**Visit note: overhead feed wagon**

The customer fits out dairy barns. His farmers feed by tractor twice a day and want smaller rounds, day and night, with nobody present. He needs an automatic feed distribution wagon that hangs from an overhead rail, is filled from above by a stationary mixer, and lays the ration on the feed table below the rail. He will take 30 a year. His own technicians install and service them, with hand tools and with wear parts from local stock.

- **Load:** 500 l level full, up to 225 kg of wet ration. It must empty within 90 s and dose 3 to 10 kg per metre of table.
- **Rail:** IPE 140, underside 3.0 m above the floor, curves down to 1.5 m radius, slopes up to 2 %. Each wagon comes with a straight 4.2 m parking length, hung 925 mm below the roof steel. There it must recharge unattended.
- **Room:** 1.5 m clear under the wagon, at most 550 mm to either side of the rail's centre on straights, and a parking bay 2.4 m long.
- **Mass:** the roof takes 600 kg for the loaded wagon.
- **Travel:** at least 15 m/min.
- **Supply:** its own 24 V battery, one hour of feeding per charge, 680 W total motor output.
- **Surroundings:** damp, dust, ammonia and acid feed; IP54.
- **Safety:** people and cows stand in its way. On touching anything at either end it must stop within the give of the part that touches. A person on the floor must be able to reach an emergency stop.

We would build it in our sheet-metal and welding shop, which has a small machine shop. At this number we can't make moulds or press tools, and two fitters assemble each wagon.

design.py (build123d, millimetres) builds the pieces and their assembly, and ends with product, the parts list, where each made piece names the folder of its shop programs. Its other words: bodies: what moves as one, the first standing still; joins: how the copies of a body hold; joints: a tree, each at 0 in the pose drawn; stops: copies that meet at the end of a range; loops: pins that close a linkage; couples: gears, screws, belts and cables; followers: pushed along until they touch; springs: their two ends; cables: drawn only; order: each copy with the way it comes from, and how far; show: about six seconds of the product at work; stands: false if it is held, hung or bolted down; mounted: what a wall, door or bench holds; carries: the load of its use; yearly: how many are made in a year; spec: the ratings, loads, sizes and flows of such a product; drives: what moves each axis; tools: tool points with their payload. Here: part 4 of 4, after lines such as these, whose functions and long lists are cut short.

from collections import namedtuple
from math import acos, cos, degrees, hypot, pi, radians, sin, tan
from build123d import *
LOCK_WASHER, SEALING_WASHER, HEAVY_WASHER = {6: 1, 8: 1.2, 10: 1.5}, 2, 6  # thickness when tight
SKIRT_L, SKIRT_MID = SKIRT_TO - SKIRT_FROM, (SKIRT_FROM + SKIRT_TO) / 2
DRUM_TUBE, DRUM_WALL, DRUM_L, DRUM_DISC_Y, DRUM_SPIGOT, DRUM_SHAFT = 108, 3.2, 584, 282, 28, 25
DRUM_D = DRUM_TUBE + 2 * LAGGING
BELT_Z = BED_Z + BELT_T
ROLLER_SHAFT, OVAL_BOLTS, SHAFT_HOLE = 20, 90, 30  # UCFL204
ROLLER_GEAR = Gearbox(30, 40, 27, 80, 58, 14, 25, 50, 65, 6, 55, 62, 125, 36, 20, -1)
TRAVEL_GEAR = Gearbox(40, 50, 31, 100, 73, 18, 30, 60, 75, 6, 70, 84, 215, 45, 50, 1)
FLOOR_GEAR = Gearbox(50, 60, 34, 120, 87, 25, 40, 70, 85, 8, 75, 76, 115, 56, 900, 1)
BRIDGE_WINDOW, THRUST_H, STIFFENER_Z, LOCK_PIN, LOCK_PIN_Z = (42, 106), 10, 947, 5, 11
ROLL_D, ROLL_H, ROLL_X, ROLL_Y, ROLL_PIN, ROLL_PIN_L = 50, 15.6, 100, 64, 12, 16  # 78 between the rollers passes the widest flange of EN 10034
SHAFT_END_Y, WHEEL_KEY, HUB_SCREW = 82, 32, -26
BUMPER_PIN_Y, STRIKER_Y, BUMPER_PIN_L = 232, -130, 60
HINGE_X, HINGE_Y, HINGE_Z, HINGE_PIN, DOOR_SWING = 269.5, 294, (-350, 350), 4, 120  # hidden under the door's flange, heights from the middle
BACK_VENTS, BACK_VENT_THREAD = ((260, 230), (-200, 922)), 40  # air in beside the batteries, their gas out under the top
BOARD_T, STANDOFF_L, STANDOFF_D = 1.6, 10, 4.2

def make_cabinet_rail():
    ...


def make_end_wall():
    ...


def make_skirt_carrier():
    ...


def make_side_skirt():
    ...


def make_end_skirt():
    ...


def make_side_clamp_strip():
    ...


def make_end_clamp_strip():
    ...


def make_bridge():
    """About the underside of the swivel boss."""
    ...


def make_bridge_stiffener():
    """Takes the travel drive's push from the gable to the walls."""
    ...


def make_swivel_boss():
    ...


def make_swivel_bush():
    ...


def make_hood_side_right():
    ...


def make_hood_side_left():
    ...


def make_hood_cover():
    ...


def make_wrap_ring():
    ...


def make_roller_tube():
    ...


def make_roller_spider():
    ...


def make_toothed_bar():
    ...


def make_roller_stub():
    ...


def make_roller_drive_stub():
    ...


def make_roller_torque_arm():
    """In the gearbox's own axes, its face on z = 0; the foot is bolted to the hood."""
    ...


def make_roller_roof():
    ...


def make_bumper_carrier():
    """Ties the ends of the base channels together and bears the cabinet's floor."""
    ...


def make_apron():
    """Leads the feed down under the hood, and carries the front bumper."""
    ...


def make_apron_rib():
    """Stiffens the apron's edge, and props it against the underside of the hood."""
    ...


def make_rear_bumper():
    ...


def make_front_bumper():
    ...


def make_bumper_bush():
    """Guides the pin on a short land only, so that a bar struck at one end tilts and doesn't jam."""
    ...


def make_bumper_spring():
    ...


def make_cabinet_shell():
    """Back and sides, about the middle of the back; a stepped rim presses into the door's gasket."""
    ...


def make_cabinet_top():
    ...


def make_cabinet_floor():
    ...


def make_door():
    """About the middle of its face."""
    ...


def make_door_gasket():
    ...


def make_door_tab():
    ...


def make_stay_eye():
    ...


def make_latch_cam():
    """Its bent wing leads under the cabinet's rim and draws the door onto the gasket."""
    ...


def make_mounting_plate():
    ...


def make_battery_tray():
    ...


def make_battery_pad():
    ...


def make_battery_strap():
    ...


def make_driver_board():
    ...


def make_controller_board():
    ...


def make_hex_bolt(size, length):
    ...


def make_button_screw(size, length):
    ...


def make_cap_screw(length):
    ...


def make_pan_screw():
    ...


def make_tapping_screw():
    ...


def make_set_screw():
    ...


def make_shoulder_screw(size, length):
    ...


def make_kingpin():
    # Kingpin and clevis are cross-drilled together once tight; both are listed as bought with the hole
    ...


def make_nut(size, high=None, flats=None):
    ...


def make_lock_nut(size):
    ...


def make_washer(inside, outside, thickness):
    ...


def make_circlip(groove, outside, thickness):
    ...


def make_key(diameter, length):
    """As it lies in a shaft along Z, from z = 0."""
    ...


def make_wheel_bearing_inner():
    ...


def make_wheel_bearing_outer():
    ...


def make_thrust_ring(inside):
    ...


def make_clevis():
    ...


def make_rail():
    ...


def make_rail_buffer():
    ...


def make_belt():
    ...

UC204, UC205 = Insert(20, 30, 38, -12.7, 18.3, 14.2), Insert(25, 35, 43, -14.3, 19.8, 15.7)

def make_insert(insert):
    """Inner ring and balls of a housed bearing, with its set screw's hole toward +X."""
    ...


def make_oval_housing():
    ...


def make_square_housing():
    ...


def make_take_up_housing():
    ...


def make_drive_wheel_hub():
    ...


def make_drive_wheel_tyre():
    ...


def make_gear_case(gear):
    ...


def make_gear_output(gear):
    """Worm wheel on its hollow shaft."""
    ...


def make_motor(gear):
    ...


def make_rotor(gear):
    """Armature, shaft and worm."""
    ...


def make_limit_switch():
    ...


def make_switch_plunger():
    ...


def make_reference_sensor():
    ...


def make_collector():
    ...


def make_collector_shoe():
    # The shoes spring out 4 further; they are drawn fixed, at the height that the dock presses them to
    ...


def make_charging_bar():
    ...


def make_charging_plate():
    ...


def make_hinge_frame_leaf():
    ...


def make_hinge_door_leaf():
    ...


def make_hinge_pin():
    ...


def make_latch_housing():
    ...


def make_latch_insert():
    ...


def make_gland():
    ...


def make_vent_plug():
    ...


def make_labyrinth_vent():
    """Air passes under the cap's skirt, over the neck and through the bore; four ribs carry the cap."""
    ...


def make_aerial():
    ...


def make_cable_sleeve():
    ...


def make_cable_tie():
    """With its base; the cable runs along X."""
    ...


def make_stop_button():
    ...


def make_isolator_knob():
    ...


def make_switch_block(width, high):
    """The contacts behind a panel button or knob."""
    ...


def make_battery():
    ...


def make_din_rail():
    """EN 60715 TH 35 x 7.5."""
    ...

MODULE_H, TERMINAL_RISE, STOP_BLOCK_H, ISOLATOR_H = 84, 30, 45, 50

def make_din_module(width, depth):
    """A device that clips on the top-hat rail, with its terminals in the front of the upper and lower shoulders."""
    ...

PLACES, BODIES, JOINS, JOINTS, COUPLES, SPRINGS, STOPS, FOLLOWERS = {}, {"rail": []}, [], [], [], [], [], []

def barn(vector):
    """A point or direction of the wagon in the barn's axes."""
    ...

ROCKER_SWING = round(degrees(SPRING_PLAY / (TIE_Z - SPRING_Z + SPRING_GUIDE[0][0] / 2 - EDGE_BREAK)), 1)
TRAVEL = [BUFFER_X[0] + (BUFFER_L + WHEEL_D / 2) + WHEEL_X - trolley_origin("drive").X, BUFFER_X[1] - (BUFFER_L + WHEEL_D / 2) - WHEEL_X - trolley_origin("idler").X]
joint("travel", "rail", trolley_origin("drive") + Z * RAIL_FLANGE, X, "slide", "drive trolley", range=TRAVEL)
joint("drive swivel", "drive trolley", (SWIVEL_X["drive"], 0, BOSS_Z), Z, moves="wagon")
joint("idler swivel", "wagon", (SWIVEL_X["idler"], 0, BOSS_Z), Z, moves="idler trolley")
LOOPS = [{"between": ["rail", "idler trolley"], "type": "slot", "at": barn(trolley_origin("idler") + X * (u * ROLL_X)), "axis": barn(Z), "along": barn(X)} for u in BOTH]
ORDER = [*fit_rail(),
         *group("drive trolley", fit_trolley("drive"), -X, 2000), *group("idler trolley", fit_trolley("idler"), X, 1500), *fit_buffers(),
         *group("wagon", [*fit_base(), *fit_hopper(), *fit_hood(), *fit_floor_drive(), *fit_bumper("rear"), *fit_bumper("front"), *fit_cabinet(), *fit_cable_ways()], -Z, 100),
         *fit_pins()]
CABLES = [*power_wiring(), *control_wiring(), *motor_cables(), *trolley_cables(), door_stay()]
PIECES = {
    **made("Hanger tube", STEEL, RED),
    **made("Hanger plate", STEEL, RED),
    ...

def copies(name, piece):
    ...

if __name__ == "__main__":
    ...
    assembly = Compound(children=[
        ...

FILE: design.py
        *copies("Cabinet rail", make_cabinet_rail()),  # Cabinet rail
        *copies("End wall", make_end_wall()),  # End wall
        *copies("Skirt carrier", make_skirt_carrier()),  # Skirt carrier
        *copies("Swivel boss", make_swivel_boss()),  # Swivel boss
        *copies("Hood side right", make_hood_side_right()),  # Hood side right
        *copies("Hood side left", make_hood_side_left()),  # Hood side left
        *copies("Hood cover", make_hood_cover()),  # Hood cover
        *copies("Wrap ring", make_wrap_ring()),  # Wrap ring
        *copies("Roller torque arm", make_roller_torque_arm()),  # Roller torque arm
        *copies("Bumper carrier", make_bumper_carrier()),  # Bumper carrier
        *copies("Apron", make_apron()),  # Apron
        *copies("Apron rib", make_apron_rib()),  # Apron rib

        *copies("Bridge", make_bridge()),  # Bridge
        *copies("Bridge stiffener", make_bridge_stiffener()),  # Bridge stiffener
        *copies("Rear bumper", make_rear_bumper()),  # Rear bumper
        *copies("Front bumper", make_front_bumper()),  # Front bumper
        *copies("Side skirt", make_side_skirt()),  # Side skirt
        *copies("End skirt", make_end_skirt()),  # End skirt
        *copies("Side clamp strip", make_side_clamp_strip()),  # Side clamp strip
        *copies("End clamp strip", make_end_clamp_strip()),  # End clamp strip
        *copies("Swivel bush", make_swivel_bush()),  # Swivel bush
        *copies("Roller tube", make_roller_tube()),  # Roller tube
        *copies("Roller spider", make_roller_spider()),  # Roller spider
        *copies("Toothed bar", make_toothed_bar()),  # Toothed bar
        *copies("Roller stub", make_roller_stub()),  # Roller stub
        *copies("Roller drive stub", make_roller_drive_stub()),  # Roller drive stub
        *copies("Roller roof", make_roller_roof()),  # Roller roof
        *copies("Bumper bush", make_bumper_bush()),  # Bumper bush
        *copies("Bumper spring", make_bumper_spring()),  # Bumper spring
        *copies("Cabinet shell", make_cabinet_shell()),  # Cabinet shell
        *copies("Cabinet top", make_cabinet_top()),  # Cabinet top
        *copies("Cabinet floor", make_cabinet_floor()),  # Cabinet floor
        *copies("Door", make_door()),  # Door
        *copies("Door gasket", make_door_gasket()),  # Door gasket
        *copies("Door tab", make_door_tab()),  # Door tab
        *copies("Latch cam", make_latch_cam()),  # Latch cam
        *copies("Stay eye", make_stay_eye()),  # Stay eye
        *copies("Battery pad", make_battery_pad()),  # Battery pad
        *copies("Mounting plate", make_mounting_plate()),  # Mounting plate
        *copies("Battery tray", make_battery_tray()),  # Battery tray
        *copies("Battery strap", make_battery_strap()),  # Battery strap
        *copies("Driver board", make_driver_board()),  # Driver board
        *copies("Controller board", make_controller_board()),  # Controller board
        *copies("Rail", make_rail()),  # Rail
        *copies("Rail buffer", make_rail_buffer()),  # Rail buffer
        *copies("Drum lagging", make_washer(DRUM_TUBE + 0.04, DRUM_D, DRUM_L)),  # Drum lagging
        *copies("Belt", make_belt()),  # Belt
        *copies("Travel gearbox", make_gear_case(TRAVEL_GEAR)),  # Travel gearbox
        *copies("Travel motor", make_motor(TRAVEL_GEAR)),  # Travel motor
        *copies("Travel worm wheel", make_gear_output(TRAVEL_GEAR)),  # Travel worm wheel
        *copies("Travel rotor", make_rotor(TRAVEL_GEAR)),  # Travel rotor
        *copies("Floor gearbox", make_gear_case(FLOOR_GEAR)),  # Floor gearbox
        *copies("Floor motor", make_motor(FLOOR_GEAR)),  # Floor motor
        *copies("Floor worm wheel", make_gear_output(FLOOR_GEAR)),  # Floor worm wheel
        *copies("Floor rotor", make_rotor(FLOOR_GEAR)),  # Floor rotor
        *copies("Roller gearbox", make_gear_case(ROLLER_GEAR)),  # Roller gearbox
        *copies("Roller motor", make_motor(ROLLER_GEAR)),  # Roller motor
        *copies("Roller worm wheel", make_gear_output(ROLLER_GEAR)),  # Roller worm wheel
        *copies("Roller rotor", make_rotor(ROLLER_GEAR)),  # Roller rotor
        *copies("Travel key", make_key(TRAVEL_GEAR.bore, TRAVEL_GEAR.key)),  # Travel key
        *copies("Floor key", make_key(FLOOR_GEAR.bore, FLOOR_GEAR.key)),  # Floor key
        *copies("Roller key", make_key(ROLLER_GEAR.bore, ROLLER_GEAR.key)),  # Roller key
        *copies("Wheel key", make_key(ROLLER_SHAFT, WHEEL_KEY)),  # Wheel key
        *copies("Drive wheel hub", make_drive_wheel_hub()),  # Drive wheel hub
        *copies("Drive wheel tyre", make_drive_wheel_tyre()),  # Drive wheel tyre
        *copies("Oval bearing housing", make_oval_housing()),  # Oval bearing housing
        *copies("Oval bearing insert", make_insert(UC204)),  # Oval bearing insert
        *copies("Square bearing housing", make_square_housing()),  # Square bearing housing
        *copies("Square bearing insert", make_insert(UC205)),  # Square bearing insert
        *copies("Take-up housing", make_take_up_housing()),  # Take-up housing
        *copies("Take-up insert", make_insert(UC205)),  # Take-up insert
        *copies("Wheel bearing inner", make_wheel_bearing_inner()),  # Wheel bearing inner
        *copies("Wheel bearing outer", make_wheel_bearing_outer()),  # Wheel bearing outer
        *copies("Thrust shaft ring", make_thrust_ring(20)),  # Thrust shaft ring
        *copies("Thrust housing ring", make_thrust_ring(21)),  # Thrust housing ring
        *copies("Clevis", make_clevis()),  # Clevis
        *copies("Kingpin", make_kingpin()),  # Kingpin
        *copies("Roller pin", make_shoulder_screw(ROLL_PIN, ROLL_PIN_L)),  # Roller pin
        *copies("Bumper pin", make_shoulder_screw(ROLL_PIN, BUMPER_PIN_L)),  # Bumper pin
        *copies("Circlip 20", make_circlip(19, 23.1, 1.2)),  # Circlip 20
        *copies("Circlip 16", make_circlip(15.2, 19, 1)),  # Circlip 16
        *copies("Limit switch", make_limit_switch()),  # Limit switch
        *copies("Switch plunger", make_switch_plunger()),  # Switch plunger
        *copies("Switch nut", make_nut(12, 6)),  # Switch nut
        *copies("Reference sensor", make_reference_sensor()),  # Reference sensor
        *copies("Collector", make_collector()),  # Collector
        *copies("Collector shoe", make_collector_shoe()),  # Collector shoe
        *copies("Charging plate", make_charging_plate()),  # Charging plate
        *copies("Charging bar", make_charging_bar()),  # Charging bar
        *copies("Hinge frame leaf", make_hinge_frame_leaf()),  # Hinge frame leaf
        *copies("Hinge door leaf", make_hinge_door_leaf()),  # Hinge door leaf
        *copies("Hinge pin", make_hinge_pin()),  # Hinge pin
        *copies("Latch housing", make_latch_housing()),  # Latch housing
        *copies("Latch insert", make_latch_insert()),  # Latch insert
        *copies("Latch nut", make_nut(22, 5, 27)),  # Latch nut
        *copies("Gland", make_gland()),  # Gland
        *copies("Gland nut", make_nut(16, 5, 22)),  # Gland nut
        *copies("Vent plug", make_vent_plug()),  # Vent plug
        *copies("Labyrinth vent", make_labyrinth_vent()),  # Labyrinth vent
        *copies("Vent nut", make_nut(BACK_VENT_THREAD, 7, 46)),  # Vent nut
        *copies("Aerial", make_aerial()),  # Aerial
        *copies("Cable sleeve", make_cable_sleeve()),  # Cable sleeve
        *copies("Cable tie", make_cable_tie()),  # Cable tie
        *copies("Stop button", make_stop_button()),  # Stop button
        *copies("Stop contacts", make_switch_block(36, STOP_BLOCK_H)),  # Stop contacts
        *copies("Isolator knob", make_isolator_knob()),  # Isolator knob
        *copies("Isolator", make_switch_block(44, ISOLATOR_H)),  # Isolator
        *copies("Battery", make_battery()),  # Battery
        *copies("DIN rail", make_din_rail()),  # DIN rail
        *copies("Main fuse", make_din_module(27, 70)),  # Main fuse
        *copies("Contactor", make_din_module(45, 85)),  # Contactor
        *copies("Safety relay", make_din_module(22.5, 100)),  # Safety relay
        *copies("Motor fuses", make_din_module(72, 65)),  # Motor fuses
        *copies("Control fuse", make_din_module(17.5, 65)),  # Control fuse
        *copies("Charge fuse", make_din_module(35, 65)),  # Charge fuse
        *copies("Minus block", make_din_module(78, 52)),  # Minus block
        *copies("Radio modem", make_din_module(35, 60)),  # Radio modem
        *copies("Standoff", make_washer(3, STANDOFF_D, STANDOFF_L)),  # Standoff
        *copies("Pan screw M3x6", make_pan_screw()),  # Pan screw M3x6
        *copies("Tapping screw", make_tapping_screw()),  # Tapping screw
        *copies("Set screw M6x6", make_set_screw()),  # Set screw M6x6
        *copies("Cap screw M5x45", make_cap_screw(45)),  # Cap screw M5x45
        *copies("Weld nut M8", make_nut(8, 6.5, 14)),  # Weld nut M8
        *copies("Weld nut M10", make_nut(10, 8, 17)),  # Weld nut M10
        *copies("End washer", make_washer(6.6, 32, 3)),  # End washer
        *copies("Cam washer", make_washer(5.3, 15, 1.2)),  # Cam washer
        *copies("Spring pin", make_washer(3, LOCK_PIN, 26)),  # Spring pin
        *copies("Thin nut M12", make_nut(12, 6)),  # Thin nut M12
        *copies("Heavy washer M12", make_washer(13, 30, HEAVY_WASHER)),  # Heavy washer M12
        *copies("Lock washer M6", make_washer(6.4, 10, LOCK_WASHER[6])),  # Lock washer M6
        *copies("Lock washer M8", make_washer(8.4, 13, LOCK_WASHER[8])),  # Lock washer M8
        *copies("Lock washer M10", make_washer(10.5, 16, LOCK_WASHER[10])),  # Lock washer M10
        *copies("Sealing washer M5", make_washer(5.3, 14, SEALING_WASHER)),  # Sealing washer M5
        *copies("Sealing washer M8", make_washer(8.4, 19, SEALING_WASHER)),  # Sealing washer M8
        *copies("Washer M8", make_washer(8.4, 16, 1.6)),  # Washer M8
        *copies("Washer M10", make_washer(10.5, 20, 2)),  # Washer M10
        *copies("Washer M12", make_washer(13, 24, 2.5)),  # Washer M12
        *copies("Bolt M6x16", make_hex_bolt(6, 16)),  # Bolt M6x16
        *copies("Bolt M8x16", make_hex_bolt(8, 16)),  # Bolt M8x16
        *copies("Bolt M8x20", make_hex_bolt(8, 20)),  # Bolt M8x20
        *copies("Bolt M8x25", make_hex_bolt(8, 25)),  # Bolt M8x25
        *copies("Bolt M8x30", make_hex_bolt(8, 30)),  # Bolt M8x30
        *copies("Bolt M10x20", make_hex_bolt(10, 20)),  # Bolt M10x20
        *copies("Bolt M10x25", make_hex_bolt(10, 25)),  # Bolt M10x25
        *copies("Bolt M10x30", make_hex_bolt(10, 30)),  # Bolt M10x30
        *copies("Bolt M10x35", make_hex_bolt(10, 35)),  # Bolt M10x35
        *copies("Bolt M10x80", make_hex_bolt(10, 80)),  # Bolt M10x80
        *copies("Bolt M12x130", make_hex_bolt(12, 130)),  # Bolt M12x130
        *copies("Bolt M12x180", make_hex_bolt(12, 180)),  # Bolt M12x180
        *copies("Bolt M12x220", make_hex_bolt(12, 220)),  # Bolt M12x220
        *copies("Bolt M16x130", make_hex_bolt(16, 130)),  # Bolt M16x130
        *copies("Button screw M5x10", make_button_screw(5, 10)),  # Button screw M5x10
        *copies("Button screw M5x16", make_button_screw(5, 16)),  # Button screw M5x16
        *copies("Button screw M6x12", make_button_screw(6, 12)),  # Button screw M6x12
        *copies("Button screw M6x16", make_button_screw(6, 16)),  # Button screw M6x16
        *copies("Button screw M8x16", make_button_screw(8, 16)),  # Button screw M8x16
        *copies("Lock nut M5", make_lock_nut(5)),  # Lock nut M5
        *copies("Lock nut M8", make_lock_nut(8)),  # Lock nut M8
        *copies("Lock nut M10", make_lock_nut(10)),  # Lock nut M10
        *copies("Lock nut M12", make_lock_nut(12)),  # Lock nut M12
        *copies("Lock nut M16", make_lock_nut(16)),  # Lock nut M16
        *copies("Nut M12", make_nut(12)),  # Nut M12
    ])

product = {
    "name": "Rail-hung feed distribution wagon, 500 l",
    "yearly": 30,
    "pieces": PIECES,
    "bodies": BODIES,
    "joins": JOINS,
    "joints": JOINTS,
    "loops": LOOPS,
    "couples": COUPLES,
    "springs": SPRINGS,
    "stops": [
        {"joint": "travel", "at": TRAVEL[0], "between": ["Running wheel-1", "Rail buffer-2"]},
        {"joint": "travel", "at": TRAVEL[1], "between": ["Running wheel-6", "Rail buffer-4"]},
        {"joint": "rocker", "at": 0, "between": ["Drive wheel tyre-1", "Rail-1"]},
        {"joint": "rocker", "at": ROCKER_SWING, "between": ["Rocker web-1", "Spring guide-1"]},
        *STOPS,
        {"joint": "door", "at": 0, "between": ["Door gasket-1", "Cabinet shell-1"]},
        {"joint": "door", "at": DOOR_SWING, "between": ["Hinge door leaf-1", "Hinge frame leaf-1"]},
    ],
    "followers": FOLLOWERS,
    "drives": [
        {"joint": "travel", "by": ["Travel motor-1", "Travel rotor-1"], "rated": 650, "peak": 690, "speed": 314, "brake": True},  # 1.19 Nm x 50 x 0.7 on a 125 wheel; the tyre's grip limits the peak
        {"joint": "floor", "by": ["Floor motor-1", "Floor rotor-1"], "rated": 95, "peak": 130, "speed": 20},  # 0.255 Nm x 900 x 0.42; 225 kg ask 74 Nm
        {"joint": "lower roller", "by": ["Roller motor-1", "Roller rotor-1"], "rated": 7.5, "peak": 15, "speed": 900},  # 0.48 Nm x 20 x 0.78
        {"joint": "upper roller", "by": ["Roller motor-2", "Roller rotor-2"], "rated": 7.5, "peak": 15, "speed": 900},
    ],
    "tools": [{"on": "Bed-1", "at": barn((SKIRT_MID, 0, BELT_Z)), "payload_kg": 225}],
    "carries": [{"on": ["Bed-1"], "newtons": 2200}],
    # Supply rails
    #   battery 24 V, 60 A: two 12.8 V 50 Ah batteries in series, main fuse, isolator; minus on the terminal block; 10 mm2
    #   motors 24 V, 35 A rated: from the contactor through the four motor fuses to the driver boards; 2.5 mm2, XT60 plugs
    #   control 24 V, 4 A: from the contactor's live side through the control fuse to the controller board, which passes it to the safety relay
    #   logic 5 V, 0.5 A: converter on the controller board, for the processor and the radio modem
    #   charge 28.8 V, 16 A: dock, collector, charge fuse with blocking diode, main fuse; the mains charger belongs to the barn
    # Loads and inputs; the controller's firmware, no part of this design, must limit each driver to 17 A and all four together to 45 A, and stop below 24 V
    #   radio modem: controller's serial plug; coaxial lead to the aerial on the cabinet's top
    #   travel motor 300 W, 25 A fuse: driver board 4, top side gland, up the post, along the rim, slack loop to the rocker
    #   its brake (0.6 A) and Hall encoder: the controller's brake transistor and counter inputs, third back gland, along the rim;
    #   the brake's plus comes from the safety relay's second output
    #   floor motor 80 W, 8 A fuse: driver board 1, second side gland
    #   roller motors 150 W, 16 A fuses: driver boards 2 and 3, third and fourth side glands, through the right sill
    #   reference sensor: controller input, first back gland, slack loop to the idler trolley
    #   both stop buttons in series, rear bumper switch (floor gland), front bumper switch (lowest side gland, sill): two channels each into the
    #   safety relay, whose first output holds the contactor's coil; any of them cuts all four drives and drops the brake until it is reset.
    #   From top speed the full wagon then runs on about 60 mm, which is more than the bumpers' stroke
    "cables": CABLES,
    "order": ORDER,
    "show": [
        {"move": {"travel": 800}, "seconds": 2.6},
        {"move": {"travel": -600, "floor": 90, "lower roller": 2880, "upper roller": 2880}, "seconds": 4.5, "steady": True},
    ],
    "stands": False,
    # The barn's rail runs on past the hood's end, on more hangers, and the buffers there move to its far end; one length is drawn, and travel is all of it
    "mounted": ["Hanger plate-2", "Hanger plate-4"],
    # The watts are the four motors' output; they draw 850 W at full load.
    "spec": {"grams": 324000, "volts": 24, "watts": 680, "ip": 54, "run_hours": 1},
}
